**Background**

A pipe mill ships 4-inch steel pipe in strapped bundles. Slings and a hall crane now take them from the finishing stand to the exit lane, with two people beside the load. The mill wants an automatic overhead crane with a spreader, on its own raised runways, with a pipe stand and a floor cart. We build such plant to order, 12 sets a year.

**Goals**

- Carry 3,000 kg: two bundles side by side at 720 mm centres. Each holds eight pipes of 101.6 mm, 12 m long, four wide and two high.
- Carry the pipes at least 2.3 m above the floor.
- Travel at 35 m/min, lift at 10 m/min and run the cart at 18 m/min, or faster.
- Move 12 loads an hour, two shifts a day.
- Repeat each stop within 5 mm.
- Move the pipes at least 12 m sideways, clear of the bay's columns. The cart works an 8-hour shift without a pause and trails nothing across the floor.

**Constraints**

- Foundations exist on a grid of 15.0 by 7.2 m, each with four M30 bolts on a 450 mm square.
- Stand top 1,080 mm; stand and exit lane 2,220 mm apart, centre to centre.
- Roof clearance 9 m; at most 10 m long in the direction from stand to exit lane.
- Supply 380 V three-phase, 21 kW of crane motors.
- Indoors, 5 to 40 °C, with scale dust.
- Every stop acts through two channels and includes the plant's fence gates.
- Drives and controls are serviced in place.
- No site lift over 15 t.
- Works cost up to €220,000 a set, without foundations and erection.
- Our shop cuts, bends, welds, machines, cuts gears, hardens and paints; castings, forgings, mouldings, drives and electrics come from regular suppliers.

**Design reasoning**

**What the load asks for**

Two bundles side by side are 1,126 mm wide and 12 m long. The spreader and what guides it will weigh about 2.6 t, to be confirmed on the scales. The lift therefore raises 5.6 t, or 55 kN. Nobody may touch the load, so it must neither swing nor need hooking on.

**Getting hold of the pipes**

Tongs from above would need their own actuators and a gap between bundles. Slings need people. Five C-shaped forks need neither: bridge travel pushes them under both bundles. They stand 2,720 mm apart and pass between and beside the stand's bars and the cart's bolsters.

The legs stand 900 mm behind the spreader's middle, and the load's centre comes within 190 mm of the mast line. A lip 30 mm above the pad stops pipes rolling off; lowering the forks 40 mm frees it.

If bent pipes rest on only three forks, each carries 10 kN at 613 mm from its leg. On a heel of 160 x 60 mm that gives 6.1 kN m / 96,000 mm³ = 64 N/mm². It is kept low because the leg's weld sees every cycle, 192 a day; the weld's fatigue life is still to be calculated.

**A lift that cannot swing**

A rope hoist is cheaper, but its load swings after each stop. I choose rigid masts with rack and pinion. One central mast would leave 5.5 m of spreader overhanging on each side; two masts 6,540 mm apart leave 2.3 m.

Two lift motors would need electronic levelling. One motor at mid-span with two cardan shafts keeps the masts level mechanically, and saves a motor, a reducer and an inverter.

The 15 kW motor gives 196 N m at 730 rpm. Through 34.4:1 at 88%, on a pitch radius of 90 mm, that is 66 kN against the 55 kN needed, at 12 m/min. Each coupling key carries 27.5 kN x 90 mm = 2.5 kN m. Its pressure on the hub is 66 kN / (80 x 4.5 mm) = 183 N/mm², so the hubs are heat-treated 42CrMo4.

Each mast is an H-section with its rack in the inner recess, where the pinion overhangs into it. Four flanged wheels in two tiers, 1,070 mm apart, run on hard rails. The rails' seats are milled after the mast is welded, because welding pulls it out of straight. Shims set the two loaded wheels; the other two stand 0.5 mm clear. One spreader pin sits in round holes and the other in slots, which absorb differences in mast spacing.

**Bridge and travel**

The forks must clear the bundles before entering and still reach the cart, which takes 3.55 m of travel. An 8.8 m runway with carriages 3.08 m long gives 4.88 m between buffers.

The girder is two boxes under a shared top plate, 920 mm deep, with wells for the masts between the boxes. A single box would have to be cut through for them. The payload puts 15 kN on each mast, 4.23 m from the rails, and with I = 4.9 x 10⁹ mm⁴ the middle sags 1.6 mm. Even if all 16.7 t hung at mid-span, the stress would be 164 kN x 15 m / 4 / (9.4 x 10⁶ mm³) = 65 N/mm², against a yield of 355 for S355. Stiffness matters more here than strength, since sag tilts the masts.

Driven wheels could slip on scale dust and let the bridge skew. Two pinions on fixed racks keep it square. Each 3 kW motor gives 20 N m x 17 x 0.91 / 75 mm = 4.1 kN. The pair moves about 16.7 t at 0.49 m/s² before rolling resistance, and reaches 40 m/min in about 1.5 s.

Rollers guide the bridge on the left rail only. The right wheels float 6 mm each way, so the right drive swings on a pin above the rack's pitch line, and a roller behind the rack holds its mesh.

**Twelve sets a year**

Moulds and castings don't pay at this volume. Most plates are laser-cut S355 or S235, welded and painted; members longer than 6 m are butt-welded from shorter lengths. Seats for travel racks, guide rails, bearings, reducer and joints are milled after welding.

All gears that we cut are module 6, so one hob serves every pinion and one milling cutter every rack. In the lift, 33 kN on a 100 mm face gives 33,000 / (100 x 6 x 0.36) = 153 N/mm² at the tooth root. The flanks govern: 190 x 2.5 x √(33,000 / (100 x 180)) = 643 N/mm², before allowances for shock and uneven contact. The hardness that this takes must be fixed before release. Bridge wheels are 250 mm, the largest standard size that our lathe swings.

Gearmotors, cardan shafts, rolling bearings, crane rail, buffers and electrics are bought.

**The cart**

A cable reel would trail across the floor, so the cart carries a 48 V, 160 Ah battery. Four gearmotors give 2.5 N m x 59 x 0.8 / 125 mm = 0.94 kN each. They drive all four wheels of one half, so an empty cart on an uneven track keeps its grip. Battery and controller slide out as drawers.

The runway walkway reaches 685 mm past the column faces, and pipes that stopped under it could not be lifted off freely. The track therefore lets the pipe ends run 1,025 mm beyond those faces, 340 mm clear of the walkway.

The cart rails stand 30 mm above the floor, a step to trip over. Ramps of bent 4 mm plate, welded to the floor plates on both sides of each rail, fall from the rail's height to a 4 mm edge over 170 mm. Between ramp and rail a 45 mm groove takes the wheel flanges, which reach up to 38 mm from the rail.

**Power, signals and stopping**

An energy chain would need a trough along the runway. An enclosed ten-pole conductor rail fits under the right rack instead, with its slot down against dust. A fork tows the collector and leaves it free sideways and in height. A coiled cord in each mast's outer recess serves its load pin.

The safety relay removes torque from all three inverters, drops two main contactors and opens two brake contactors in series. The cart's stop buttons reach it by safety radio, and the fence gates are wired in series with the operator's button.

**Building and servicing it**

The girder is welded upside down in a jig with 15 mm of camber. Wheel sets are built on the bench and bolted up from below. Each lift housing, with mast and cardan shaft, is lowered into the girder 10 mm outward of its place and pushed on to the spigot of the reducer's coupling hub. The bridge goes up in one lift, and the spreader is pinned on afterwards.

In service the lower guide wheels drop out once their stop straps are off. The cabinet stands on the bridge's rear walkway.

The runway handrails stand 1,100 mm above their decks. At 880 mm they would end below a grown man's centre of gravity, which lies at about 1 m, and he could topple over them. A knee rail halves the gap beneath, and a 100 mm toe board keeps tools from falling.

**Check against the brief**

- Payload 3,000 kg: lift force, keys, tooth roots, tines and girder carry it by static calculation. The life of gear flanks and fork welds is to be worked out before release; the whole load path is to be tested at 125%.
- Carrying height: met, 2,570 mm under the pipes where the upper switch trips.
- Speeds: met, about 40, 12 and 20 m/min.
- Twelve loads an hour: met by calculation for crane and cart. Crane moves take about 40 s at the required height and the cart 88 s, so with starts and creeping a load stays under 3 minutes of the 5 it has. That leaves 2 for unloading the cart and refilling the stand; the mill has yet to confirm that they suffice.
- Stops within 5 mm: to be tested; the travel mesh has 0.6 mm of backlash.
- Distance out of the bay: met, with 14.7 m at the limit switch. The rear ends of the pipes are then 14,700 - 6,000 = 8,700 mm from mid-span, and the column faces 7,675 mm.
- Cart shift: 1.08 Ah a load at rated current, or 104 Ah for 96 loads; to be tested. Two shifts need 208 Ah, so the battery must be charged between them, for at least (208 - 160) Ah / 80 A = 0.6 h. Whether the mill has such a break is open; without it each set needs a second battery.
- Foundations, stand height and lane spacing: met, with columns at 15.0 x 7.2 m on four M30 bolts 450 mm apart, the stand's top at 1,080 mm and 620 + 1,600 = 2,220 mm between lanes.
- Roof: met, 8.15 m at the mast tips with the lift at its top.
- Length: met, 8.8 m.
- Supply: met, 15 + 3 + 3 = 21 kW at 380 V.
- Dust and temperature: to be tested; cabinet air passes filters.
- Two-channel stop with fence gates: provided; to be tested.
- Service in place: missed as it stands. Walkways run past the cabinet and the drives, but no ladder leads up to them, and the lift brake is 2.5 m above the walkway. Each set needs a ladder to one runway, steps over both carriages, and a railed platform at the lift motor with steps to both walkways. How these pass the cardan shafts, the cables and the moving bridge is to be worked out.
- Site lift: about 12 t estimated; to be weighed.
- Cost: not costed; a priced parts list must show whether a set stays within €220,000. The single lift motor, the one gear module and the cut-and-welded plates serve it.

Weak spots:

- The lift brake sits on the motor. If a cardan shaft breaks, that mast loses its brake, and the height lasers only report it. Each pinion shaft needs a self-acting overspeed brake that also trips the stop circuit; its catching torque is to be worked out.
- The open racks are greased by brush.
- Three flags for the cart's switches stand 30 mm above the floor between the rails, where a foot can catch on them. Rubber wedges must surround them; steel ones could trip the switches early.
- The bridge's walkways and the runway decks are open at their ends, so access there needs a harness. Gates must close the ends, and are to be laid out together with the ladder and the steps; the harness stays for the runways' inner edges, which the bridge needs free.

Not yet drawn in the model that follows:

- Holding up its release: overspeed brakes, ladder, steps and platform, gates.
- Due before handover: rubber wedges around the cart's switch flags.

design.py (build123d, millimetres) builds the pieces and their assembly, and ends with product, the parts list, where each made piece names the folder of its shop programs. Its other words: bodies: what moves as one, the first standing still; joins: how the copies of a body hold; joints: a tree, each at 0 in the pose drawn; after: joints that move first; lifts_off: kept on by its weight, or free to be pulled out; loose: taken away before the rest moves; stops: copies that meet at the end of a range; loops: pins that close a linkage; couples: gears, screws, belts and cables; followers: pushed along until they touch; cables: drawn only; order: each copy with the way it comes from, and how far; show: about six seconds of the product at work; stands: false if it is held, hung or bolted down; mounted: what a wall, door or bench holds; along: threaded on before the wire is fixed; part_of: the larger machine; carries: the load of its use; yearly: how many are made in a year; spec: the ratings, loads, sizes and flows of such a product; turn: leaves its place by turning; drives: what moves each axis; tools: tool points with their payload. Part 1 of 6:

FILE: design.py
"""Automatic steel-pipe transfer crane with rack-driven travel and a rigid rack lift, with its pipe stand and transfer cart."""
import math
from collections import defaultdict, namedtuple

from build123d import *


Plate = namedtuple("Plate", "l w t")
Tube = namedtuple("Tube", "w h wall")  # hollow sections have corners of twice the wall; also angles and channels
Ring = namedtuple("Ring", "bore d w")
Key = namedtuple("Key", "w h l shaft hub")  # DIN 6885 A, with the depths of both keyways
BoltCircle = namedtuple("BoltCircle", "pcd count thread")
Rail = namedtuple("Rail", "h head side neck web foot edge root")
Motor = namedtuple("Motor", "d length core shaft reach cowl lead box")  # lead: the side on which the encoder's cable leaves; box: middle and height of the terminal box

# Standard parts
PITCH = {6: 1, 8: 1.25, 10: 1.5, 12: 1.75, 16: 2, 20: 2.5, 24: 3, 30: 3.5}
CLEAR = {6: 6.6, 8: 9, 10: 11, 12: 13.5, 16: 17.5, 20: 22, 24: 26, 30: 32}  # ISO 273, medium; anchors have 2 of play
HEX = {6: (10, 4), 8: (13, 5.3), 10: (16, 6.4), 12: (18, 7.5), 16: (24, 10), 20: (30, 12.5), 24: (36, 15), 30: (46, 25.6)}  # across flats, head
NUT_H = {8: 6.8, 20: 18}
HEAVY_WASHER, WASHER = Ring(13, 30, 6), Ring(17, 30, 3)  # DIN 7349 M12, ISO 7089 M16
SINK, SUNK = 2.24, 1  # ISO 10642 head, in thread diameters, and how far it lies under the face
LEAD, VENT = 1, 20  # lead-in chamfer; hole that vents a welded hollow
PRESS, K6, G6, SLIP = 0.08, 0.02, 0.03, 0.06  # on the diameter: wheel seat, bearing seat and sliding seat, all ground; pilot
N7 = 0.04  # the least bore lies this far under an outer ring that turns under its load
FLOAT = 0.3  # end play of outer rings
EDGE_BREAK, SKIM = 0.3, 2  # on cut edges that a hand meets; depth of a seat that is milled after welding
MODULE, PRESSURE_ANGLE, BACKLASH, HOB_TIP = 6, 20, 0.6, 1.2
TOOTH = math.pi * MODULE
RACK_H = 60

# Grease nipples, DIN 71412 A
GREASE_NIPPLE_D = 6  # thread, major diameter
GREASE_NIPPLE_DEEP = 5.5  # length of the thread
GREASE_NIPPLE_AF = 7  # hexagon, across flats
GREASE_NIPPLE_BODY = 3  # height of the hexagon
GREASE_NIPPLE_ANGLE = 0  # the head's lean from the thread's axis
GREASE_NIPPLE_Z = 3  # height at which the head's axis leaves the thread's
GREASE_NIPPLE_OUT = 0  # along the head's axis to its foot
GREASE_NIPPLE_HEAD = 6.5  # diameter of the head's bead, which the coupler grips

# Thicknesses of plates and walls, bolt patterns and fits

# Columns and runways
SPAN = 15000
RUNWAY_L = 8800
COLUMN, COLUMN_Y = Tube(350, 350, 6), 3600
COLUMN_BASE, ANCHOR_PITCH, GROUT_HOLE = Plate(550, 550, 25), 450, 60
COLUMN_GUSSET = Plate(100, 310, 15)
COLUMN_CAP, CAP_BOLTS = Plate(370, 550, 20), (200, 460)
BEAM_Z, BEAM_H = 3800, 530
BEAM_TOP = BEAM_Z + BEAM_H
BEAM_FLANGE = Plate(RUNWAY_L, 350, 12)
BEAM_WEB = Plate(RUNWAY_L, BEAM_H - 2 * BEAM_FLANGE.t, 6)
BEAM_LONG = 5900  # flanges and web are butt-welded from two lengths, with the web's splice on the other side of the middle
BEAM_SHORT = RUNWAY_L - BEAM_LONG
BEAM_RIB, BEAM_RIB_PITCH, SNIPE = Plate((BEAM_FLANGE.w - BEAM_WEB.t) / 2, BEAM_WEB.w, 8), 870, 20
STOP_Y = 4200
STOP_FLANGE = Plate(250, 570, 15)
STOP_WEB = Plate(RUNWAY_L / 2 - STOP_Y - 15 - 2 * STOP_FLANGE.t, STOP_FLANGE.w, 12)
CRANE_RAIL = Rail(134, 68, 28, 39, 13, 114, 9, 24)  # GB 2585, 38 kg/m
RAIL_TOP = BEAM_TOP + CRANE_RAIL.h
RACK_BED, RACK_BED_Z, RACK_SEAT = Tube(140, 90, 14), 4300, 50  # the seat is milled in the welded runway, parallel to the rail
TRAVEL_RACKS, TRAVEL_RACK_TEETH, TRAVEL_FACE = 4, 116, 60  # the lengths butt in the middle of a gap, and are set with a mating rack
TRAVEL_RACK_L, RACK_SCREWS = TRAVEL_RACK_TEETH * TOOTH, 4
RACK_SCREW_BACK, RACK_HOLE = 31, 17.5  # behind the pitch line; the wide holes let the travel mesh be set
BRACKET = Tube(60, 60, 3)
HANDRAIL, HANDRAIL_BEND, COPE = Ring(36, 42, 0), 120, 8
RUNWAY_POST_X, RUNWAY_POST_PITCH, RUNWAY_HANDRAIL_Z = 830, 1045, 5400  # its top is 1100 above the deck
RUNWAY_DECK_Z = BEAM_TOP - BEAM_FLANGE.t
RUNWAY_DECK = Plate(RUNWAY_L / 2, 625, 3)
RUNWAY_TOE_BOARD, RUNWAY_KNEE_RAIL_L, RUNWAY_KNEE_RAIL_Z = Plate(RUNWAY_DECK.l, 100, 5), 2800, 4900  # the knee rail lies midway between toe board and handrail
CONDUCTOR, CONDUCTOR_L, CONDUCTOR_SLOT, END_FEED = Tube(57, 88, 4), 5400, 14, Plate(80, 160, 120)  # hangs under the right rack bed with its slot down
CONDUCTOR_X, CONDUCTOR_Y, HANGER_T = 235, 1050, 4  # x inward of the rail
CONDUCTOR_Z = RACK_BED_Z + SKIM - RACK_BED.wall - HANGER_T - CONDUCTOR.h
LONG_FLAG_L, SLOW_DOWN = 800, 700  # from this far before each buffer the bridge slows to 100 mm/s, which takes 500
LIMIT_FLAG, LIMIT_FLAG_L, FINAL_LIMIT = Tube(75, 125, 8), 160, 60  # from this far before it the brakes stop it, which takes 16

# Bridge; its y counts from BRIDGE_Y
BRIDGE_Y = 2340
GIRDER_TOP, GIRDER_Z = 5280, 4360
TOP_PLATE = Plate(15260, 1380, 8)
BOTTOM_FLANGE = Plate(14000, 300, 10)
BOX_Y = (TOP_PLATE.w - BOTTOM_FLANGE.w) / 2  # middle of each box girder
WEB_T = 6
WEB_Z, WEB_TOP = GIRDER_Z + BOTTOM_FLANGE.t, GIRDER_TOP - TOP_PLATE.t
DIAPHRAGM, DIAPHRAGM_LIP, DIAPHRAGM_BEND, MANHOLE = Plate(258, WEB_TOP - WEB_Z, 6), 50, 10, (480, 130)  # its folded lip stands it square on the top plate
BACKER = Plate(DIAPHRAGM.l, 200, DIAPHRAGM.t)  # behind the last walkway brackets
WEB_OUT, WEB_IN = BOX_Y + DIAPHRAGM.l / 2 + WEB_T, BOX_Y - DIAPHRAGM.l / 2 - WEB_T
STIFFENER, STIFFENER_L, STIFFENER_Z = Tube(50, 50, 4), 4360, 5000
CROSS_FRAME, CROSS_FRAME_X, CROSS_FRAME_RIM = Plate(2 * WEB_IN, DIAPHRAGM.w, 8), (2750, 3800), 130
GIRDER_END = 7600
CAMBER, KNUCKLE_X, SPLICE_X = SPAN / 1000, 2450, 2200  # level between the flanges' butt welds, and falling from there to both ends; the webs' welds lie further in
FALL = CAMBER / (GIRDER_END - KNUCKLE_X)
END_TOP, END_BOTTOM = [size._replace(l=size.l / 2 - KNUCKLE_X) for size in (TOP_PLATE, BOTTOM_FLANGE)]
POST_PITCH, POST_Y, BRIDGE_HANDRAIL_Z = 980, 1490, 5550
WALK_Z = WEB_Z + BRACKET.h
WALK_PANEL, TOE_BOARD = Plate(3430, 780, 3), 70
LEDGER = Plate(4600, BRACKET.h, 8)  # under the inner edge of the walkway
KNEE_RAIL, KNEE_RAIL_L, KNEE_RAIL_Z = Tube(25, 25, 2), 4580, (4790, 5175)
STRINGER, DECK_STRINGER_X = KNEE_RAIL, (400, 700)  # under the walkway plates
SIGN, SIGN_Z, SIGN_BOLTS = Plate(2450, 950, 2), 5015, (2 * POST_PITCH + 60, 760)
SIGN_LUG = Plate(100, 50, 10)

# End carriages; their x counts from the rail
CARRIAGE, CARRIAGE_Z, CARRIAGE_HALF, CARRIAGE_TUBE_L = Tube(300, 450, 8), 4510, 1540, 2360
CARRIAGE_TOP = CARRIAGE_Z + CARRIAGE.h
CHEEK_DROP = 30
BULKHEAD = Plate(CARRIAGE.w, CARRIAGE.h + CHEEK_DROP, 15)
WHEEL_Y = 1365
NOSE, BUFFER_PLATE = Plate(CARRIAGE.w, 265, 12), Plate(200, 430, 20)  # the nose ends over the corner bearings; the buffer plate laps it and reaches down between them
NOSE_LEDGE, NOSE_LEDGE_Z, NOSE_RIB = Plate(BUFFER_PLATE.l, 80, 12), 4690, Plate(80, 240, 12)
CHEEK_Y, NOSE_Y = CARRIAGE_TUBE_L / 2 + BULKHEAD.t, CARRIAGE_HALF - BUFFER_PLATE.t - NOSE.t
HOOD = Plate(NOSE_Y - CHEEK_Y, CARRIAGE.w, 10)
CHEEK = Plate(HOOD.l, BULKHEAD.w - HOOD.t, 15)
JOINT_PAD, JOINT_BOLTS, JOINT_LAND = Plate(110, 400, 30), (410, 135), 120  # a pad and a land for each row of bolts; both are milled after welding
JOINT_PLATE = Plate(2 * BOX_Y + JOINT_BOLTS[0] + JOINT_PAD.l, CARRIAGE.h, 20)
JOINT_X = SPAN / 2 - CARRIAGE.w / 2 - JOINT_PAD.t + SKIM - JOINT_PLATE.t
SEAT_PLATE = Plate(TOP_PLATE.l / 2 - JOINT_X, TOP_PLATE.w, 12)
GIRDER_END_PLATE = Plate(2 * WEB_OUT, WEB_TOP - CAMBER - CARRIAGE_TOP - SEAT_PLATE.t, 8)
HAUNCH = Vector(JOINT_X - BOTTOM_FLANGE.l / 2, 0, CARRIAGE_Z - WEB_Z + FALL * END_BOTTOM.l)
HAUNCH_PLATE = Plate(math.floor(HAUNCH.length), BOTTOM_FLANGE.w, BOTTOM_FLANGE.t)
WHEEL, WHEEL_FLANGE, WHEEL_GROOVE = Ring(60, 250, 120), 290, 80  # the largest standard wheel that the lathe swings
WHEEL_HUB = Ring(WHEEL.bore, 110, 150)
WHEEL_Z = RAIL_TOP + WHEEL.d / 2
WHEEL_BEARING, WHEEL_BEARING_X = Ring(55, 100, 25), 100  # 22211
WHEEL_SPACER = Ring(WHEEL_BEARING.bore + 0.2, 68, WHEEL_BEARING_X - WHEEL_HUB.w / 2)
WHEEL_SEAL = Ring(WHEEL_SPACER.d, 90, 10)  # DIN 3760
# Each corner bearing has two feet at right angles, which lie in the grooves of two pads on a bent plate
AXLE_BOX_X, AXLE_BOX_D, AXLE_COVER_T, AXLE_BOLTS, COVER_THREAD = 80, 145, 12, BoltCircle(122, 6, 8), 16
CORNER_FOOT, CORNER_SEAT, CORNER_BOLT, CORNER_CHAMFER = Plate(120, 50, 25), 85, 100, 65  # the feet's tips, their seats and their bolts count from the axle
BEARING_PAD, PAD_GROOVE = Plate(140, 70, 25), (CORNER_FOOT.w + 0.3, 4)  # the grooves are milled in the welded carriage, and square the wheels
CORNER_T, CORNER_BEND = 12, 30
NOTCH = CORNER_SEAT + BEARING_PAD.t - PAD_GROOVE[1] + CORNER_T  # in the cheeks, from the axle
CORNER_PLATE, CORNER_PLATE_L = Tube(NOTCH + NOSE_Y - WHEEL_Y, NOTCH + CORNER_FOOT.l, CORNER_T), 80
SIDE_ROLLER, SIDE_ROLLER_Y, ROLLER_BLOCK, ROLLER_COLLAR = Ring(24, 72, 29), 1090, Plate(220, 100, 50), 1
STUD_L, STUD_PLAIN, STUD_PITCH, RAIL_WAY = 49, 24, 1.5, (80, 10)  # KR72; the block's channel over the rail
SIDE_ROLLER_X = (CRANE_RAIL.head + SIDE_ROLLER.d) / 2 + 0.35  # they touch only when the bridge skews
BUFFER_D, BUFFER_L, BUFFER_STALK, BUFFER_Z = 130, 220, 84, 4620
HOOK, HOOK_Z, HOOK_BOLTS, HOOK_PLAY = Plate(BUFFER_PLATE.l, 54, 15), 4545, 140, (14, 8)  # play beside the rail and under its head; the wheels float 6
TRAVEL_TEETH, DRIVE_X, DRIVE_Y = 25, 400, -1100  # the pinion's axis, inward of the rail
TRAVEL_R = MODULE * TRAVEL_TEETH / 2
TRAVEL_PINION, TRAVEL_KEY = Ring(40, 2 * TRAVEL_R + 2 * MODULE, TRAVEL_FACE + 4), Key(12, 8, 56, 5, 3.3)
TRAVEL_WASHER = Ring(CLEAR[12], 60, 6)
SHELF, SHELF_Z, SHELF_GUSSET, SHELF_RIB = Plate(390, 300, 25), 4550, Plate(300, 260, 10), Plate(300, 60, 10)
DRIVE_FLANGE, DRIVE_PILOT, DRIVE_BOLTS = Ring(0, 250, 18), 180, BoltCircle(215, 4, 12)  # IEC FF215
TRAVEL_CASE, TRAVEL_MOTOR_Z, TRAVEL_MOTOR = Plate(200, 220, 215), 290, Motor(196, 190, 100, 24, 170, 100, 1, (80, 100))
# The right drive swings on a pin over the rack's pitch line, and a roller behind the rack holds its mesh whatever the span does
PIVOT_X, PIVOT_ARM, PIVOT_Z = DRIVE_X - TRAVEL_R, 220, SHELF_Z - SHELF.t - 10
PIVOT_BUSH, BUSH_FLANGE = Ring(40, 44, 26), Ring(40, 53, 2)  # ISO 3547
PIVOT_BOSS, BOSS_SPIGOT = Ring(PIVOT_BUSH.d, 90, 140), 80
PIVOT_BRACKET, PIVOT_LUG, PIVOT_GAP = Tube(100, 100, 8), Plate(220, 110, 20), PIVOT_BOSS.w + 2 * BUSH_FLANGE.w + 0.5
BACK_ROLLER_PLAY, BACK_ROLLER_Z, ROLLER_POST_D = 0.1, RACK_BED_Z + 50, 60
BACK_ROLLER_X = PIVOT_X + MODULE - RACK_H - SIDE_ROLLER.d / 2 - BACK_ROLLER_PLAY

# Lift; housing and mast count from the mast's middle, and u runs from there toward the motor
MAST_X, SHAFT_Z = 3270, 5770
MAST_D, MAST_Z, MAST_TOP = 280, 2320, 6160
MAST_FLANGE = Plate(220, MAST_TOP - MAST_Z, 12)
MAST_WEB = Plate(MAST_D - 2 * MAST_FLANGE.t, MAST_FLANGE.w, 10)
MAST_FOOT, MAST_FLARE, FOOT_BOLTS = Plate(430, 300, 20), (70, 180), (340, 140)
MAST_HEAD = Plate(300, 300, 15)
CAP_SKIRT, CAP_SKIRT_H, CAP_RISE, CAP_TIP = Tube(290, 290, 4), 60, 215, Plate(60, 60, 3)
CAP_BASE, CAP_NECK = CAP_SKIRT.w - 6, CAP_TIP.l - 8  # inside the facets
CAP_SLANT = math.hypot((CAP_BASE - CAP_NECK) / 2, CAP_RISE)
LIFT_TEETH, LIFT_FACE = 30, 100
LIFT_R = MODULE * LIFT_TEETH / 2
SHAFT_Y = MAST_WEB.l / 2 - RACK_H + MODULE - LIFT_R
LIFT_RACK_TEETH, LIFT_RACK_TOP, RACK_RELIEF = 112, 6100, 8  # the chamfers on its back clear the mast's fillet weld of 5
LIFT_RACK_SCREWS = [k * TOOTH for k in range(6, LIFT_RACK_TEETH, 20)]
SHEAR_BLOCK = Plate(90, MAST_TOP - LIFT_RACK_TOP, 30)
STOP_BLOCK, STOP_BLOCK_Z, STOP_BOLTS, STOP_STUDS = Plate(220, 88, 50), (2575, 6135), (-94, -42, 42, 94), 140
LIFT_BUFFER = Ring(0, 70, 80)
SLIDE_RAIL, SLIDE_SCREWS = Plate(STOP_BLOCK_Z[1] - STOP_BLOCK_Z[0] - STOP_BLOCK.t - 2, 60, 16), (310, 12)
RAIL_SEAT = Plate(SLIDE_RAIL.l / 2, SLIDE_RAIL.w, 4)  # two under each rail, milled straight and parallel in the welded mast
HOUSING, HOUSING_Z, HOUSING_TOP, WALL = 580, 4420, 6000, 12
HOUSING_IN = HOUSING - 2 * WALL
BEARING_PLATE, BULKHEAD_U = Plate(HOUSING_IN, 420, 25), 170
FLOOR_PLATE, ROOF_PLATE, MAST_WAY, BUFFER_WAY = Plate(HOUSING, HOUSING, 20), Plate(HOUSING, HOUSING, 8), 310, 480
LEDGE, LEDGE_Z = Plate(HOUSING_IN / 2 + BULKHEAD_U - BEARING_PLATE.t / 2, 113, 25), 5870
STOP_STRAP, STRAP_BOLTS = Plate(460, (HOUSING - MAST_WAY) / 2, 20), (-200, -130, 130, 200)  # once it is off, the lower guide slides out downward
STOP_STRAP_Y = (HOUSING - STOP_STRAP.w) / 2
HOUSING_PAD, HOUSING_PAD_Y, HOUSING_BOLT_PITCH = Plate(1160, 120, 24), 500, 320  # faced level in the welded girder, this high over its middle
HOUSING_BASE, HOUSING_GUSSET, BASE_LAND = Plate(1160, 1160, 15), Plate(285, 210, 12), 150  # both lands are milled in the welded housing
GUIDE_Z = (4600, 5670)
GUIDE_BEARING = Ring(40, 68, 38)  # SL04 5008
GUIDE_WHEEL, GUIDE_FLANGE, GUIDE_GROOVE = Ring(GUIDE_BEARING.d - N7, 200, 96), 230, SLIDE_RAIL.w + 1
GUIDE_Y = MAST_D / 2 + RAIL_SEAT.t + SLIDE_RAIL.t + GUIDE_WHEEL.d / 2
GUIDE_CLIP = Ring(61, 71, 2.5)  # DIN 472, 68 x 2.5
GUIDE_GAP = GUIDE_WHEEL.w + 12
GUIDE_SPACER = Ring(GUIDE_BEARING.bore + 0.2, 48, (GUIDE_GAP - GUIDE_BEARING.w) / 2 - 0.2)
GUIDE_FRAME, GUIDE_SLOT, GUIDE_BOLTS = Plate(230, 340, 20), (GUIDE_WHEEL.w + 8, 290), (190, 240)
GUIDE_SHIM, GUIDE_PLAY = Plate(34, 270, 3), 0.5  # shims set the two loaded wheels on their rails; a thin one more gives the other two their play
PIN_CLIP = Ring(37.5, 47, 1.75)  # DIN 471, 40 x 1.75
GUIDE_CHEEK = Plate(80, 180, 15)
GUIDE_WINDOW = (GUIDE_GAP + 2 * GUIDE_CHEEK.t + 18, 296)
LIFT_BEARING, LIFT_BEARING_U = Ring(80, 140, 33), (135, 272)  # 22216
LIFT_SPACER = Ring(LIFT_BEARING.bore + 0.2, 96, LIFT_BEARING_U[1] - LIFT_BEARING_U[0] - LIFT_BEARING.w)
PINION_U, PINION_NECK = 8, 95
CARTRIDGE_D, CARTRIDGE_FLANGE, CARTRIDGE_BOLTS = 210, Ring(LIFT_BEARING.d, 285, 20), BoltCircle(250, 6, 16)
LIP_SEAL, PINION_SEAL = Ring(120, 150, 12), Ring(PINION_NECK, 125, 12)  # DIN 3760
GREASE_U, GREASE_WAY = 222, 40  # the nipple between both bearings, and the hole over it for the gun
HUB, HUB_KEY, HUB_U = Ring(75, LIP_SEAL.bore, 110), Key(20, 12, 100, 7.5, 4.9), LIFT_BEARING_U[1] + LIFT_BEARING.w
HUB_FLANGE, HUB_SPIGOT, CARDAN_BOLTS, CARDAN_FLANGE_T = Ring(100, 285, 25), Ring(100, 175, 6), BoltCircle(245, 8, 20), 27  # DIN 15451 flange 285, centred on 175
HUB_WASHER = Ring(CLEAR[16], 96, 10)
REDUCER, REDUCER_Y, REDUCER_SHOULDER = Plate(460, 800, 715), 120, 270
REDUCER_FOOT, REDUCER_BOLTS = Plate(650, REDUCER.w, 36), (560, 660)
CARDAN_X = REDUCER_SHOULDER + HUB.w + HUB_FLANGE.w
CARDAN_L = MAST_X - HUB_U - HUB.w - HUB_FLANGE.w - CARDAN_X
CARDAN_JOINT, CARDAN_TUBE = 295, 200
DRIVE_BEAM, DRIVE_BEAM_L, DRIVE_BEAM_X, DRIVE_BED = Tube(140, 220, 6), 1100, 280, Plate(780, 860, 28)
BED_SEAT, BED_WINDOW = 660, (360, 480)  # milled in the welded girder; under the reducer's oil drain
REDUCER_Z = GIRDER_TOP + DRIVE_BEAM.h + DRIVE_BED.t - SKIM
LIFT_MOTOR_Y, LIFT_MOTOR_Z, LIFT_MOTOR = 30, 6350, Motor(440, 560, 230, 55, 534, 240, -1, (450, 180))

# Spreader
SPREADER, SPREADER_L, SPREADER_TOP = Tube(300, 350, 5), 11080, 2045  # its halves are butt-welded on the middle rib
SPREADER_Z = SPREADER_TOP - SPREADER.h
SPREADER_RIB = Plate(SPREADER.w - 2 * SPREADER.wall, SPREADER.h - 2 * SPREADER.wall, 8)
SADDLE, SADDLE_CROWN = Plate(630, 155, 15), 400
PIN_D, PIN_Z, PIN_SLOT = 40, 2125, (56, 41)  # H9/f8, reamed in line with the guide pins' reamer
CLEVIS_PLATE, LUG_T, LUG_R = Plate(MAST_FOOT.l, MAST_FOOT.w, 25), 25, 65
LUG_PLAY = 2  # between each welded lug and its saddle
CLEVIS_Z = MAST_Z - MAST_FOOT.t - CLEVIS_PLATE.t
KEEPER, KEEPER_BOLTS, KEEPER_BITE, KEEPER_SLOT = Plate(80, 25, 6), 50, 6.5, 6.5  # DIN 15058
FORK_PITCH, FORK_REACH = 2720, 1020
ARM_TOP = Plate(200, FORK_REACH - SPREADER.w / 2, 8)
ARM_BOTTOM = Plate(ARM_TOP.l, FORK_REACH + SPREADER.w / 2 + 10, 12)
ARM_WEB = Plate(ARM_TOP.w, SPREADER.h - ARM_TOP.t, 8)
ARM_RIB, ARM_RIB_Y = Plate(190, ARM_WEB.w, 6), (400, 600, 803, 997)
LEG, LEG_Y, LEG_Z = Tube(160, 200, 6), 900, 860
TINE, TINE_TIP, TINE_NOSE = Plate(1350, LEG.w, 60), 20, 55  # two bundles take 1126; its underside tapers from the leg to the tip
TINE_PAD, PAD_GAP, TINE_LIP = Plate(1230, TINE.w, 10), 15, Plate(TINE.w, 25, 40)  # the lip keeps the load on

# Electrics
DEVICE_PLATE, DEVICE_SCREWS = Plate(110, 60, 10), 80
CABINET, CABINET_X, CABINET_Y, CABINET_WALL = Plate(1160, 190, 760), 4410, 775, 2  # leaves 620 between its doors and the knee rails
CABINET_Z = WALK_Z + WALK_PANEL.t
PLINTH, PLINTH_BOLTS = Plate(60, CABINET.w, 12), (900, 100)
BAY, BAY_X, GUTTER = Plate(500, 680, 16), 280, 12  # each opening, with the turned-out lip round it
PANEL, PANEL_SCREWS, PANEL_HOLE, PANEL_OFF = Plate(470, 620, 3), (430, 580), 7, 12  # ISO 273, coarse
DOOR, DOOR_X, DOOR_OFF, DOOR_SWING, GASKET = Plate(550, 730, 20), 285, 22, 120, (10, 6)
HINGE, HINGE_X, HINGE_PITCH, LOCK_X, LOCK_D, DOOR_STUD_X = Ring(8, 16, 40), 570, 540, 55, 18, 500
SCREEN, SCREEN_AT, STOP_BUTTON_AT = Plate(260, 190, 40), (265, 130), (450, 290)
FILTER, FAN_DEPTH, FAN_AT, OUTLET_AT = Plate(223, 223, 20), 70, (DOOR_X, -190), (-DOOR_X, 190)
LIFT_INVERTER, TRAVEL_INVERTER, INVERTER_X, INVERTER_Z = Plate(260, 224, 176), Plate(70, 224, 176), (-370, -195, -115), -90
TRAVEL_RESISTOR, TRAVEL_RESISTOR_Z = Plate(60, 120, 110), 215
DIN_RAIL, DIN_RAIL_Z = Plate(440, 35, 7.5), (-130, 190)  # EN 60715
DIN_DEVICES = {"Travel breaker": (54, 0, [108]), "Brake contactor": (45, 0, [215, 165]), "Contactor": (56, 0, [340, 275]), "Breaker": (72, 0, [415]), "Earth terminal": (16, 0, [470]),
               "Network switch": (40, 1, [105]), "PLC": (130, 1, [200]), "Safety relay": (45, 1, [307]), "Power supply": (60, 1, [385]), "Control breaker": (54, 1, [455])}  # width, rail, places
CLINCH, CLINCH_SHANK = Ring(8.75, 11, 4.1), 2.2  # self-clinching nut M6: its hole and body
TERMINALS, TERMINALS_X, TERMINALS_Y = Plate(50, 150, 90), 545, 787
TRAY, TRAY_L, TRAY_Y, TRAY_Z = Tube(250, 70, 2), 1750, 840, CABINET_Z + 15
LANES = [TRAY_Y + 30 * (k - 3.5) for k in range(8)]
GLAND_PITCH, GLAND_Z = 38, 50  # two rows of four in each side
PICKUP_X = 120  # limit and slow-down switches, outward of the rails
COLLECTOR, COLLECTOR_DROP, COLLECTOR_PLAY, TOW_PIN = Plate(60, 240, 70), 10, 2, Ring(0, 16, 50)
TOW_X, TOW_ARM_T, TOW_FORK, TOW_FLOAT = 400, 12, Plate(225, DEVICE_PLATE.l, 4), 22  # the pin is free across the rail and in height
TOW_Z = CONDUCTOR_Z - COLLECTOR_DROP - COLLECTOR.t - TOW_PIN.w / 2
DUCT, DUCT_L, DUCT_LANE = Tube(60, 30, 2), 190, {-1: 6, 1: 3}  # carries a cable over each rail
DUCT_Z = CARRIAGE_Z - DUCT.h / 2
CLEAT, CLEAT_Z, CLEAT_Y, LIFT_CABLE_X = Plate(56, 40, 62), 40, 665, 180
WEB_HOLE, MOTOR_HOLE_Z, SIGNAL_Z = 60, SHELF_Z + TRAVEL_MOTOR_Z + 80, 4880
SWITCH_Y, LIFT_LIMIT, LIMIT_SLOT = 70, 60, (160, 40)  # one switch for each way; it trips 60 before the buffers, of which the brake needs 32, and stays tripped
SWITCH_Z, SENSOR_Z, DROP_Z, DROP_X, DROP_HOLE = 4700, 4460, 5100, 65, 40
CORD_X, CORD_Z = MAST_WEB.t / 2 + CLEAT_Z, (2420, 5020)  # a coiled cord hangs between a clamp on the mast's web and one on an arm of the housing
CORD_ARM, CORD_ARM_W, CORD_SCREWS = Tube(280, 80, 5), 50, (35, 65)  # the screws count from the face that carries the clamp
CORD_WINDOW, CORD_WINDOW_Y = (84, 60), -12  # the arm goes in with its clamp once the mast is in
RESISTOR_AT, RESISTOR_FEET, BOND_AT, ISOLATOR_AT, RADIO_AT = (6350, 4900), 560, (5640, 4650), (5640, 4950), (6800, 4950)  # x and z on the rear web
REFLECTOR, LASER_X, LASER_Z = Plate(100, 100, 2), 65, 4810
ISOLATOR_Z, STATION_AT, BOND_Z, COLUMN_CLEATS = 1500, (-90, 1200), 900, (1900, 2650, 3400)
GATE_BOX_Z = 750  # under the operator station; the switches of the fence's gates plug in here

# Transfer cart
CART_X, CART_Y, CART_RANGE = 260, -1600, [-6900, 15200]  # at the right end the pipes are clear of the columns and the runway's walkway
CART_RAIL, CART_RAILS, CART_GAUGE = Plate(6000, 30, 30), 5, 1800
STRIP_W, STRIP_Y, STRIP_T = 930, -190, 2  # each rail lies in a flush strip of floor plates, whose middle is this far from it
TRACK_PLATE, EDGE_PLATE = [Plate(CART_RAIL.l, (STRIP_W - CART_RAIL.w) / 2 + n * STRIP_Y, STRIP_T) for n in (-1, 1)]
RAMP, RAMP_Y = Plate(CART_RAIL.l / 2, 170, 4), 60  # on both sides of each rail, this far from its middle; the wheels' flanges pass between
CART_WHEEL, CART_GROOVE = Ring(70, WHEEL.d, 90), CART_RAIL.w + 16
AXLE_X, AXLE_Z, AXLE_TIP, AXLE_COLLAR = (-3630, -1990, 1990, 3630), CART_RAIL.t + CART_WHEEL.d / 2, 220, 80  # each wheel has its own axle, which counts from its middle
DRIVEN_X = AXLE_X[:2]  # all four wheels of the left half: on any track they carry a third of the cart or more
PILLOW, PILLOW_H, PILLOW_BOLTS, PILLOW_RING, PILLOW_Y = Plate(241, 70, 25), 70, 184, Ring(60, 76, 74), 130  # UCP212 on both sides of the wheel
CART_PAD = Plate(340, 100, 20)  # all are faced to one plane in the welded frame
CART_PAD_Z = AXLE_Z + PILLOW_H + CART_PAD.t
CART_DECK, CART_DECK_Z = Plate(7930, 2228, 6), 537
CART_END = Plate(CART_DECK.w, 320, 8)
CART_SIDE = Plate(CART_DECK.l - 2 * CART_END.t, 180, 8)
MID_SIDE, END_SIDE = CART_SIDE._replace(l=2 * AXLE_X[2]), CART_SIDE._replace(l=CART_SIDE.l / 2 - AXLE_X[2])  # butt-welded behind the inner covers
CART_BEAM_Y, CART_BEAM_Z = CART_GAUGE / 2 - PILLOW_Y, 55  # two plate girders, cut out over each axle
MID_FLANGE, END_FLANGE = [Plate(AXLE_X[k + 1] - AXLE_X[k] - CART_PAD.l, 100, 8) for k in (1, 2)]
CART_WEB_Z = CART_BEAM_Z + MID_FLANGE.t
CART_WEB = Plate(CART_SIDE.l / 2, CART_DECK_Z - CART_WEB_Z, 6)
APRON, APRON_HOLE_Z = Plate(2 * CART_BEAM_Y + MID_FLANGE.w, CART_DECK_Z - CART_END.w - CART_BEAM_Z, 6), 135
CART_CROSS, CART_CROSS_X = Tube(80, 160, 4), (430, 1300, 2470, 3160)
MID_DECK, END_DECK = CART_DECK._replace(l=2 * CART_CROSS_X[1]), CART_DECK._replace(l=CART_DECK.l / 2 - CART_CROSS_X[1])  # butt-welded under the inner bolsters
CART_GUSSET = Plate(CART_DECK.w / 2 - CART_SIDE.t - CART_BEAM_Y - CART_WEB.t / 2, CART_WEB.w, 12)
WHEEL_RIB, WHEEL_RIB_PITCH = Plate(CART_GUSSET.l, CART_DECK_Z - CART_PAD_Z, 10), 320  # two carry each outer pillow block
COVER, COVER_Z, COVER_CORNER, COVER_BOLTS, COVER_BOLT_Z = Plate(660, 470, 4), 45, 140, 360, 420
AXLE_CAP = Ring(PILLOW_RING.bore, 90, 40)
BOLSTER, BOLSTER_X, BOLSTER_SCREWS = Plate(410, CART_DECK.w, 350), (-3730, -1460, 1460, 3730), 1200
FLOOR_STOP, FLOOR_BUFFER_Z, STOP_FOOT, STOP_TOE, STOP_BRACE = Plate(100, 440, 20), 400, Plate(340, 140, 15), 70, Plate(240, 360, 10)
CART_HUB, CART_KEY, CART_SHOULDER = Ring(50, 70, 130), Key(14, 9, 100, 5.5, 3.8), -200  # the gearbox's hollow shaft slides on up to the shoulder
TORQUE_ARM, TORQUE_BUSH, TORQUE_BOSS = 220, Ring(16, 40, 40), Ring(0, 50, 67)
DRAWER_X, DRAWER_WINDOW, DRAWER_RAIL, DRAWER_RAIL_L = 865, (560, 270), Tube(50, 50, 5), 1640  # battery and controller slide out through the rear girder
BATTERY, CONTROLLER, DRAWER_FOOT, DRAWER_BOLTS, DRAWER_PLAY = Plate(520, 560, 240), Plate(520, 360, 160), Plate(520, 100, 5), (490, 80), 2
DRAWER_Z = CART_WEB_Z + DRAWER_RAIL.wall
CART_DEVICES, CART_DEVICE_Z = {"Stop station": (-630, 630), "Safety radio": (-350,), "Battery isolator": (280,), "Charging socket": (450,)}, 440  # y on its right end
SWITCH_BRACKET, CART_SWITCH_PITCH, CART_SWITCH_Z, CART_LIMIT = Plate(400, 400, 6), 140, 65, 500  # the limits trip 500 before the buffers, of which the brakes need 300
TRACK_FLAG_L = 600  # keeps a limit tripped up to the buffers

# Pipe stand and pipes
STAND_X, STAND_Y, STAND_PITCH, STAND_WIDTH, STAND_TOP = -162, 620, 2708, 1650, 1080
STAND_TUBE, STAND_SILL, STAND_BEAM_L, STAND_BAR_L = Tube(120, 120, 4), Tube(150, 50, 4), 4920, 1880  # the sills end 137 from the passing cart
PIPE, BUNDLE, BUNDLE_Y, STRAP_X = Ring(88.6, 101.6, 12000), (4, 2), (290, 1010), (-5150, -2400, 2400, 5150)  # API 5CT, 4 inch

# Ratings
PAYLOAD = 3000  # kg
TRAVEL_RATIO, LIFT_RATIO = 17, 34.4

TRAVEL_END = STOP_Y - CARRIAGE_HALF - BUFFER_L
TRAVEL_RANGE = [-TRAVEL_END - BRIDGE_Y, TRAVEL_END - BRIDGE_Y]
BUFFER_REACH = STOP_BLOCK.t / 2 + LIFT_BUFFER.w
LIFT_RANGE = [LEDGE_Z - STOP_BLOCK_Z[1] + BUFFER_REACH, HOUSING_Z - FLOOR_PLATE.t - STOP_STRAP.t - STOP_BLOCK_Z[0] - BUFFER_REACH]

X, Y, Z = Vector(1, 0, 0), Vector(0, 1, 0), Vector(0, 0, 1)
SIDES = (-1, 1)
UPWARD, DOWNWARD = (Align.CENTER, Align.CENTER, Align.MIN), (Align.CENTER, Align.CENTER, Align.MAX)
STANDING, CORNER = (Align.CENTER, Align.MIN), (Align.MIN, Align.MIN)
CUT = Mode.SUBTRACT


# ---------------------------------------------------------------- Patterns, sections and stock shapes

def grid(pitch_x, pitch_y, nx=2, ny=2, x=0, y=0):
    return [(x + (i - (nx - 1) / 2) * pitch_x, y + (k - (ny - 1) / 2) * pitch_y) for i in range(nx) for k in range(ny)]


def row(pitch, count=2, x=0, y=0):
    return grid(pitch, 0, count, 1, x, y)


def polar(radius, angle):
    return radius * math.cos(angle), radius * math.sin(angle)


def around(bolts):
    return [polar(bolts.pcd / 2, (k + 0.5) * math.tau / bolts.count) for k in range(bolts.count)]


def holes(d, points):
    """Round holes in the sketch that is being drawn."""
    with Locations(*points):
        Circle(d / 2, mode=CUT)


def at(x=0, y=0, z=0, up=Z, along=None):
    """The place of a piece whose z points along up, and whose x along `along`."""
    return Location(Plane((x, y, z), along if along is not None else Y if abs(up.X) > 0.9 else X, up))


def upright(x, y, z, along):
    """The place of a plate that stands on edge: its y points up."""
    return at(x, y, z, along.cross(Z), along)


def drilled(d, depth, places):
    """Holes that go in against the z of each place."""
    with Locations(*places):
        Cylinder(d / 2, depth, align=DOWNWARD, mode=CUT)


def blind(d, depth, places):
    drilled(d, depth, places)
    with Locations(*[place * Pos(0, 0, -depth) for place in places]):
        Cone(0, d / 2, 0.3 * d, align=DOWNWARD, mode=CUT)


def tapped(thread, depth, places):
    """Blind threads, drilled three pitches deeper."""
    drilled(thread, depth, places)
    blind(thread - PITCH[thread], depth + 3 * PITCH[thread], places)


def sunk(thread, depth, places):
    with Locations(*places):
        CounterSinkHole(CLEAR[thread] / 2, SINK * thread / 2 + SUNK, depth, 90)


def keyseat(key, d, z):
    """A closed keyway in a shaft along z, on its +x side."""
    with BuildSketch(Plane((d / 2 - key.shaft, 0, z), Z, X)) as seat:
        SlotOverall(key.l, key.w)
    extrude(seat.sketch, key.h, mode=CUT)


def keyway(key, bore, length):
    """A keyway through a hub along z, on its +x side."""
    Box(bore / 2 + key.hub, key.w, 2 * length, align=(Align.MIN, Align.CENTER, Align.CENTER), mode=CUT)


def contour(steps):
    """Radius and z round a turned section, from its corners: (diameter, z) or (diameter, z, chamfer)."""
    corners, points = [Vector(s[0] / 2, s[1]) for s in steps], []
    for k, (step, corner) in enumerate(zip(steps, corners)):
        beside = (corners[k - 1], corners[(k + 1) % len(steps)])
        points += [corner + (other - corner).normalized() * step[2] for other in beside] if len(step) > 2 else [corner]
    return [(p.X, p.Y) for p in points]


def section(steps):
    with BuildSketch(Plane.XZ) as half:
        Polygon(*contour(steps), align=None)
    return half.sketch


def turned(steps):
    with BuildPart() as piece:
        revolve(section(steps), Axis.Z)
    return piece.part


def sleeve_steps(size, edge=0.5):
    return [(size.bore, 0, edge), (size.d, 0, edge), (size.d, size.w, edge), (size.bore, size.w, edge)]


def rim_steps(wheel, flange, groove, flare):
    """A tread between two flanges."""
    half = [(wheel.d, groove / 2), (flange, groove / 2 + flare), (flange, wheel.w / 2, 3)]
    return [(s[0], -s[1], *s[2:]) for s in half[::-1]] + half


def gear_outline(teeth):
    """Involute teeth; one points along +x."""
    pitch, angle = MODULE * teeth / 2, math.radians(PRESSURE_ANGLE)
    base, root, tip = pitch * math.cos(angle), pitch - 1.25 * MODULE, pitch + MODULE

    def half(radius):
        roll = math.acos(base / radius)
        return (TOOTH / 2 - BACKLASH) / (2 * pitch) + math.tan(angle) - angle - math.tan(roll) + roll

    def rolled(share):
        """A point of the root fillet, which the rounded corner of the hob's tooth rolls out."""
        deep = pitch - root - HOB_TIP
        corner, aside = TOOTH / 4 - BACKLASH / 2 + deep * math.tan(angle) + HOB_TIP / math.cos(angle), share * deep / math.tan(angle)
        reach = 1 + HOB_TIP / math.hypot(deep, aside)
        return math.hypot(pitch - deep * reach, aside * reach), (corner + aside) / pitch - math.atan2(aside * reach, pitch - deep * reach)

    *foot, (form, _) = [rolled((k / 6) ** 1.5) for k in range(7)]
    flank = [(r, half(r)) for r in (form + (tip - form) * (k / 6) ** 2 for k in range(7))]
    with BuildSketch() as outline:
        with BuildLine():
            for k in range(teeth):
                middle, step = k * math.tau / teeth, math.tau / teeth
                for s in SIDES:
                    for curve in (foot + flank[:1], flank):
                        Spline(*[polar(r, middle + s * a) for r, a in curve])
                ThreePointArc(*[polar(tip, middle + s * half(tip)) for s in (-1, 0, 1)])
                ThreePointArc(*[polar(root, middle + a) for a in (foot[0][1], step / 2, step - foot[0][1])])
        make_face()
    return outline.sketch


def rack_outline(teeth):
    """Teeth toward +y on the pitch line y = 0; both ends lie in the middle of a gap."""
    slope, root, half = math.tan(math.radians(PRESSURE_ANGLE)), -1.25 * MODULE, TOOTH / 4
    flanks = [((k + 0.5) * TOOTH + s * (half - y * slope), y) for k in range(teeth) for s, y in ((-1, root), (-1, MODULE), (1, MODULE), (1, root))]
    with BuildSketch() as outline:
        Polygon((0, root), (0, MODULE - RACK_H), (teeth * TOOTH, MODULE - RACK_H), (teeth * TOOTH, root), *flanks[::-1], align=None)
    return outline.sketch


def plate(size, *drillings):
    """A rectangular plate about its middle; each drilling is a diameter and its points."""
    with BuildPart() as piece:
        with BuildSketch():
            Rectangle(size.l, size.w)
            for d, points in drillings:
                holes(d, points)
        extrude(amount=size.t / 2, both=True)
    return piece.part


def rims(flat):
    return [edge for face in flat.faces().filter_by(Axis.Z) for edge in face.outer_wire().edges()]


def dressed(flat):
    """A plate whose outer edges are broken on both faces."""
    with BuildPart() as piece:
        add(flat)
        chamfer(rims(piece), EDGE_BREAK)
    return piece.part


def gusset(size, top, toe):
    """Its square corner is the origin; top and toe are what the slant leaves of the far edges."""
    with BuildPart() as piece:
        with BuildSketch():
            Polygon((size.t, 0), (size.l, 0), (size.l, toe), (top, size.w), (0, size.w), (0, size.t), align=None)
        extrude(amount=size.t / 2, both=True)
    return piece.part


def box_tube(size, length):
    with BuildPart() as piece:
        with BuildSketch():
            RectangleRounded(size.w, size.h, 2 * size.wall)
            RectangleRounded(size.w - 2 * size.wall, size.h - 2 * size.wall, size.wall, mode=CUT)
        extrude(amount=length)
    return piece.part


def angle_bar(size, length):
    with BuildPart() as piece:
        with BuildSketch():
            Rectangle(size.w, size.wall, align=CORNER)
            Rectangle(size.wall, size.h, align=CORNER)
        extrude(amount=length)
    return piece.part


def ring(bore, d, length):
    with BuildPart() as piece:
        with BuildSketch():
            Circle(d / 2)
            Circle(bore / 2, mode=CUT)
        extrude(amount=length)
    return piece.part


def rail(size, length):
    half = [(size.foot / 2, 0), (size.foot / 2, size.edge), (size.web / 2, size.root), (size.web / 2, size.h - size.neck), (size.head / 2, size.h - size.side), (size.head / 2, size.h)]
    with BuildPart() as piece:
        with BuildSketch(Plane.XZ) as outline:
            Polygon(*half, *[(-x, z) for x, z in half[::-1]], align=None)
            fillet(outline.vertices().group_by(Axis.Y)[-1], size.head / 8)
        extrude(amount=length / 2, both=True)
    return piece.part


def post(height):
    """Coped to the handrail, which runs along x."""
    with BuildPart() as piece:
        add(ring(HANDRAIL.bore, HANDRAIL.d, height - COPE))
        drilled(HANDRAIL.d, 2 * HANDRAIL.d, [at(HANDRAIL.d, 0, height, X)])
    return piece.part


def handrail_end(height, length):
    with BuildPart() as piece:
        with BuildLine():
            FilletPolyline((0, 0), (0, height), (length, height), radius=HANDRAIL_BEND)
        with BuildSketch(Plane.XZ):
            Circle(HANDRAIL.d / 2)
            Circle(HANDRAIL.bore / 2, mode=CUT)
        sweep()
    return piece.part


def folded(width, height, t, length, edges, radius=None):
    """Sheet along x with its +y edge, or both edges, turned up; the inner radius is one thickness, unless it is given."""
    radius = radius or t
    with BuildPart() as piece:
        with BuildSketch(Plane.YZ):
            RectangleRounded(width, 2 * height, radius + t, align=STANDING)
            with Locations((0, t)):
                RectangleRounded(width - 2 * t, 2 * height, radius, align=STANDING, mode=CUT)
            Rectangle(width, height, align=STANDING, mode=Mode.INTERSECT)
            if edges == 1:
                Rectangle(width, height, align=(Align.MAX, Align.MIN), mode=CUT)
                Rectangle(width / 2, t, align=(Align.MAX, Align.MIN))
        extrude(amount=length / 2, both=True)
    return piece.part


# ---------------------------------------------------------------- Columns and runways

def make_column_base():
    return dressed(plate(COLUMN_BASE, (CLEAR[30], grid(ANCHOR_PITCH, ANCHOR_PITCH)), (GROUT_HOLE, [(0, 0)])))


def make_column():
    return box_tube(COLUMN, BEAM_Z - COLUMN_BASE.t - COLUMN_CAP.t)


def make_column_gusset():
    return gusset(COLUMN_GUSSET, 50, 255)


def make_column_cap():
    return dressed(plate(COLUMN_CAP, (CLEAR[20], grid(*CAP_BOLTS))))


def make_runway_bottom_flange(length=BEAM_LONG):
    return dressed(plate(BEAM_FLANGE._replace(l=length), (CLEAR[20], grid(*CAP_BOLTS[::-1], x=COLUMN_Y - (RUNWAY_L - length) / 2))))


def make_short_bottom_flange():
    return make_runway_bottom_flange(BEAM_SHORT)


def make_runway_top_flange(length=BEAM_LONG):
    return dressed(plate(BEAM_FLANGE._replace(l=length)))


def make_short_top_flange():
    return make_runway_top_flange(BEAM_SHORT)


def make_runway_web(length=BEAM_LONG):
    return plate(BEAM_WEB._replace(l=length))


def make_short_runway_web():
    return make_runway_web(BEAM_SHORT)


def make_runway_rib():
    with BuildPart() as rib:
        with BuildSketch() as outline:
            Rectangle(BEAM_RIB.l, BEAM_RIB.w, align=CORNER)
            chamfer(outline.vertices().group_by(Axis.X)[0], SNIPE)  # clears the web's welds
        extrude(amount=BEAM_RIB.t / 2, both=True)
    return rib.part


def make_stop_flange():
    return plate(STOP_FLANGE)


def make_stop_web():
    return plate(STOP_WEB)


RACK_SCREW_X = DRIVE_X - TRAVEL_R - RACK_SCREW_BACK  # inward of the rail
RACK_HOLES = [(k + 0.5) * TRAVEL_RACK_L / RACK_SCREWS for k in range(RACK_SCREWS)]


def make_rack_bed():
    with BuildPart() as bed:
        add(angle_bar(RACK_BED, TRAVEL_RACK_L))
        with BuildSketch():
            with Locations((RACK_BED.w - RACK_SEAT, 0)):
                Rectangle(RACK_SEAT, SKIM, align=CORNER)
        extrude(amount=TRAVEL_RACK_L, mode=CUT)
        drilled(12, RACK_BED.wall, [at(RACK_SCREW_X - BEAM_FLANGE.w / 2, 0, z, -Y) for z in RACK_HOLES])
    return bed.part


def make_travel_rack():
    with BuildPart() as rack:
        extrude(rack_outline(TRAVEL_RACK_TEETH), TRAVEL_FACE / 2, both=True)
        drilled(RACK_HOLE, TRAVEL_FACE, [at(x, -RACK_SCREW_BACK, TRAVEL_FACE / 2) for x in RACK_HOLES])
    return rack.part


def make_runway_bracket():
    return box_tube(BRACKET, RUNWAY_POST_X + BRACKET.w / 2 - BEAM_WEB.t / 2)


def make_runway_deck():
    return dressed(plate(RUNWAY_DECK))


def make_runway_toe_board():
    return dressed(plate(RUNWAY_TOE_BOARD))


def make_runway_knee_rail():
    return box_tube(KNEE_RAIL, RUNWAY_KNEE_RAIL_L)


def make_runway_post():
    return post(RUNWAY_HANDRAIL_Z - RUNWAY_DECK_Z)


def make_runway_handrail():
    return handrail_end(RUNWAY_HANDRAIL_Z - RUNWAY_DECK_Z, 4 * RUNWAY_POST_PITCH)


def make_limit_flag():
    return angle_bar(LIMIT_FLAG, LIMIT_FLAG_L)


def make_long_flag():
    return angle_bar(LIMIT_FLAG, LONG_FLAG_L)


def make_device_plate():
    return plate(DEVICE_PLATE, (6, row(DEVICE_SCREWS)))


# ---------------------------------------------------------------- Twin box girder and walkways

def fall(x):
    """How far the cambered girder lies under its middle."""
    return FALL * max(abs(x) - KNUCKLE_X, 0)


def make_girder_top():
    return dressed(plate(TOP_PLATE._replace(l=2 * KNUCKLE_X)))


def make_girder_end_top():
    with BuildPart() as top:
        with BuildSketch():
            Rectangle(END_TOP.l, END_TOP.w)
            well = 2 * BOX_Y - BOTTOM_FLANGE.w
            with Locations((MAST_X - KNUCKLE_X - END_TOP.l / 2, 0)):
                RectangleRounded(well, well, 40, mode=CUT)
        extrude(amount=END_TOP.t / 2, both=True)
    return dressed(top.part)


MOTOR_HOLE, SIGNAL_HOLE = (SPAN / 2 - DRIVE_X, MOTOR_HOLE_Z - WEB_Z), (MAST_X, SIGNAL_Z - WEB_Z)


def make_girder_web():
    with BuildPart() as web:
        with BuildSketch():
            Rectangle(2 * SPLICE_X, DIAPHRAGM.w, align=STANDING)
        extrude(amount=WEB_T / 2, both=True)
    return web.part


def make_front_end_web():
    """Cut to the camber, haunched over the rack and notched over the carriage; x counts from mid-span."""
    notch, toe = CARRIAGE_TOP + SEAT_PLATE.t - WEB_Z, BOTTOM_FLANGE.l / 2
    with BuildPart() as web:
        with BuildSketch():
            Polygon((SPLICE_X, 0), (KNUCKLE_X, 0), (toe, -fall(toe)), (JOINT_X, CARRIAGE_Z - WEB_Z), (JOINT_X, notch), (GIRDER_END, notch),
                    (GIRDER_END, DIAPHRAGM.w - CAMBER), (KNUCKLE_X, DIAPHRAGM.w), (SPLICE_X, DIAPHRAGM.w), align=None)
            holes(WEB_HOLE, [MOTOR_HOLE])  # travel motor's cables
        extrude(amount=WEB_T / 2, both=True)
    return web.part

def make_girder_end_web():
    with BuildPart() as web:
        add(make_front_end_web())
        drilled(WEB_HOLE, WEB_T, [at(*SIGNAL_HOLE, WEB_T / 2)])  # lift sensors' cable
    return web.part


def make_girder_bottom():
    return dressed(plate(BOTTOM_FLANGE._replace(l=2 * KNUCKLE_X)))


def make_girder_end_bottom():
    return dressed(plate(END_BOTTOM))


def make_haunch_plate():
    return plate(HAUNCH_PLATE)


def make_diaphragm():
    shoulder = DIAPHRAGM.w - SNIPE
    with BuildPart() as diaphragm:
        with BuildSketch() as outline:
            Rectangle(DIAPHRAGM.l, shoulder, align=STANDING)
            chamfer(outline.vertices().group_by(Axis.Y)[0], SNIPE)
            with Locations((0, 0.38 * DIAPHRAGM.w)):
                SlotOverall(*MANHOLE, rotation=90, mode=CUT)
            with Locations(*row(DIAPHRAGM.l, y=STIFFENER_Z + STIFFENER.h / 2 - WEB_Z)):
                RectangleRounded(2 * STIFFENER.w + 16, STIFFENER.h + 16, 6, mode=CUT)
        extrude(amount=DIAPHRAGM.t / 2, both=True)
        with Locations((0, shoulder, -DIAPHRAGM.t / 2)):
            add(folded(2 * SNIPE, DIAPHRAGM_LIP, DIAPHRAGM.t, DIAPHRAGM.l - 2 * SNIPE, 1, DIAPHRAGM_BEND))
    return diaphragm.part


def make_bracket_backer():
    return plate(BACKER)


def make_web_stiffener():
    return angle_bar(STIFFENER, STIFFENER_L)


def make_cross_frame():
    with BuildPart() as frame:
        with BuildSketch():
            Rectangle(CROSS_FRAME.l, CROSS_FRAME.w)
            RectangleRounded(CROSS_FRAME.l - 2 * CROSS_FRAME_RIM, CROSS_FRAME.w - 2 * CROSS_FRAME_RIM, CROSS_FRAME_RIM, mode=CUT)
        extrude(amount=CROSS_FRAME.t / 2, both=True)
    return frame.part


JOINT_ROWS = [y for e in SIDES for y, _ in row(JOINT_BOLTS[0], x=e * BOX_Y)]
JOINT_HOLES = [p for y in JOINT_ROWS for p in grid(*JOINT_BOLTS, 1, 3, y)]


def make_joint_plate():
    with BuildPart() as joint:
        add(plate(JOINT_PLATE, (CLEAR[24], JOINT_HOLES)))
        with Locations(*[(y, 0, JOINT_PLATE.t / 2) for y in JOINT_ROWS]):
            Box(JOINT_LAND, JOINT_PLATE.w, SKIM, align=DOWNWARD, mode=CUT)
    return joint.part


def make_seat_plate():
    return dressed(plate(SEAT_PLATE))


def make_girder_end_plate():
    return plate(GIRDER_END_PLATE)


def make_housing_pad():
    """A wedge: its top is level at z = 0, and its underside follows the camber, which falls toward +x."""
    half = HOUSING_PAD.l / 2
    with BuildPart() as pad:
        with BuildSketch(Plane.XZ):
            Polygon((half, 0), (-half, 0), *[(x, -HOUSING_PAD.t - fall(MAST_X + x)) for x in (-half, half)], align=None)
        extrude(amount=HOUSING_PAD.w / 2, both=True)
        drilled(20, HOUSING_PAD.t + CAMBER, [at(x, y) for x, y in row(HOUSING_BOLT_PITCH, 4)])
    return pad.part


def make_drive_beam():
    return box_tube(DRIVE_BEAM, DRIVE_BEAM_L)


def make_drive_bed():
    with BuildPart() as bed:
        with BuildSketch():
            Rectangle(DRIVE_BED.l, DRIVE_BED.w)
            RectangleRounded(*BED_WINDOW, 60, mode=CUT)
            holes(24, grid(*REDUCER_BOLTS))
        extrude(amount=DRIVE_BED.t / 2, both=True)
        chamfer(rims(bed), EDGE_BREAK)
        with Locations((0, 0, DRIVE_BED.t / 2)):
            Box(BED_SEAT, DRIVE_BED.w, SKIM, align=DOWNWARD, mode=CUT)
    return bed.part


def make_walkway_bracket():
    return box_tube(BRACKET, POST_Y + BRACKET.w / 2 - WEB_OUT - LEDGER.t)


def make_walkway_ledger():
    return plate(LEDGER)


def make_walkway_panel():
    return folded(WALK_PANEL.w, TOE_BOARD, WALK_PANEL.t, WALK_PANEL.l, 1)


def make_bridge_post():
    return post(BRIDGE_HANDRAIL_Z - WALK_Z)


def make_sign_lug():
    return plate(SIGN_LUG, (8, [(0, 0)]))


def make_bridge_handrail_end():
    return handrail_end(BRIDGE_HANDRAIL_Z - WALK_Z, 4.5 * POST_PITCH)


def make_bridge_handrail():
    return ring(HANDRAIL.bore, HANDRAIL.d, 5 * POST_PITCH)


def make_knee_rail():
    return box_tube(KNEE_RAIL, KNEE_RAIL_L)


def make_walkway_stringer():
    return box_tube(STRINGER, POST_PITCH - BRACKET.w)


def make_deck_stringer():
    return box_tube(STRINGER, RUNWAY_POST_PITCH - BRACKET.w)


def make_sign_panel():
    return dressed(plate(SIGN, (CLEAR[8], grid(*SIGN_BOLTS))))


def make_cable_tray():
    return folded(*TRAY, TRAY_L, 2)


def make_cabinet_plinth():
    return plate(PLINTH, (10, grid(0, PLINTH_BOLTS[1], 1, 2)))


def ears(size, x=0, y=0):
    return grid(size.l - 30, size.w + 20, x=x, y=y)


INVERTERS = list(zip((LIFT_INVERTER, TRAVEL_INVERTER, TRAVEL_INVERTER), INVERTER_X))
DIN_SCREWS = DIN_RAIL.l - 20
PANEL_TAPS = {-1: [p for size, x in INVERTERS for p in ears(size, x, INVERTER_Z)] + [p for x in INVERTER_X[1:] for p in ears(TRAVEL_RESISTOR, x, TRAVEL_RESISTOR_Z)],
              1: [p for z in DIN_RAIL_Z for p in row(DIN_SCREWS, x=BAY_X, y=z)]}


def bay_panel(s):
    return plate(PANEL, (PANEL_HOLE, grid(*PANEL_SCREWS)), (CLINCH.bore, [(x - s * BAY_X, z) for x, z in PANEL_TAPS[s]]))


def make_inverter_panel():
    return bay_panel(-1)


def make_mounting_panel():
    return bay_panel(1)


# ---------------------------------------------------------------- End carriages

def make_carriage_tube():
    with BuildPart() as tube:
        add(box_tube(CARRIAGE, CARRIAGE_TUBE_L))
        drilled(6, CARRIAGE.wall, [at(PICKUP_X, -CARRIAGE.h / 2, (CARRIAGE_TUBE_L + e * DEVICE_SCREWS) / 2, -Y) for e in SIDES])
    return tube.part


def make_cable_duct():
    return box_tube(DUCT, DUCT_L)


def make_carriage_bulkhead():
    return plate(BULKHEAD, (VENT, [(0, 0)]))  # vent


def make_wheel_cheek():
    """About the axle, with x toward the nose; the corner bearing sits in its notch."""
    with BuildPart() as cheek:
        with BuildSketch():
            with Locations((CHEEK_Y - WHEEL_Y, CARRIAGE_Z - CHEEK_DROP - WHEEL_Z)):
                Rectangle(CHEEK.l, CHEEK.w, align=CORNER)
            with Locations((-NOTCH, NOTCH)):
                RectangleRounded(CHEEK.l, CHEEK.w, CORNER_BEND + CORNER_T, align=(Align.MIN, Align.MAX), mode=CUT)
        extrude(amount=CHEEK.t / 2, both=True)
    return cheek.part


def make_corner_plate():
    return folded(*CORNER_PLATE, CORNER_PLATE_L, 1, CORNER_BEND)


PAD_HOLE_X = BEARING_PAD.l / 2 - CORNER_FOOT.l + CORNER_BOLT


def make_bearing_pad():
    width, depth = PAD_GROOVE
    with BuildPart() as pad:
        add(plate(BEARING_PAD, (16, [(PAD_HOLE_X, 0)])))
        with Locations((0, 0, BEARING_PAD.t / 2)):
            Box(BEARING_PAD.l, width, depth, align=DOWNWARD, mode=CUT)
    return pad.part


def make_wheel_hood():
    return plate(HOOD)


def make_carriage_nose():
    return plate(NOSE)


def make_buffer_plate():
    middle = CARRIAGE_Z + BUFFER_PLATE.w / 2
    return plate(BUFFER_PLATE, (20, [(0, BUFFER_Z - middle)]), (16, row(HOOK_BOLTS, y=HOOK_Z - middle)))


def make_nose_ledge():
    return plate(NOSE_LEDGE)


def make_nose_rib():
    return gusset(NOSE_RIB, 15, 20)


def make_joint_pad():
    return plate(JOINT_PAD, (24, grid(*JOINT_BOLTS, 1, 3)))


def make_roller_block():
    with BuildPart() as block:
        add(plate(ROLLER_BLOCK, (SIDE_ROLLER.bore, row(2 * SIDE_ROLLER_X))))
        with Locations((0, 0, -ROLLER_BLOCK.t / 2)):
            Box(RAIL_WAY[0], ROLLER_BLOCK.w, RAIL_WAY[1], align=UPWARD, mode=CUT)
    return block.part


def make_drive_shelf():
    with BuildPart() as shelf:
        with BuildSketch() as outline:
            with Locations((DRIVE_X - CARRIAGE.w / 2, 0)):
                Rectangle(SHELF.l, SHELF.w, align=(Align.MAX, Align.CENTER))
            chamfer(outline.vertices().group_by(Axis.X)[0], 40)
            holes(DRIVE_PILOT, [(0, 0)])
            holes(CLEAR[DRIVE_BOLTS.thread], around(DRIVE_BOLTS))
        extrude(amount=SHELF.t / 2, both=True)
    return shelf.part


def make_shelf_gusset():
    return gusset(SHELF_GUSSET, 120, 60)


def make_shelf_rib():
    return gusset(SHELF_RIB, 120, 15)
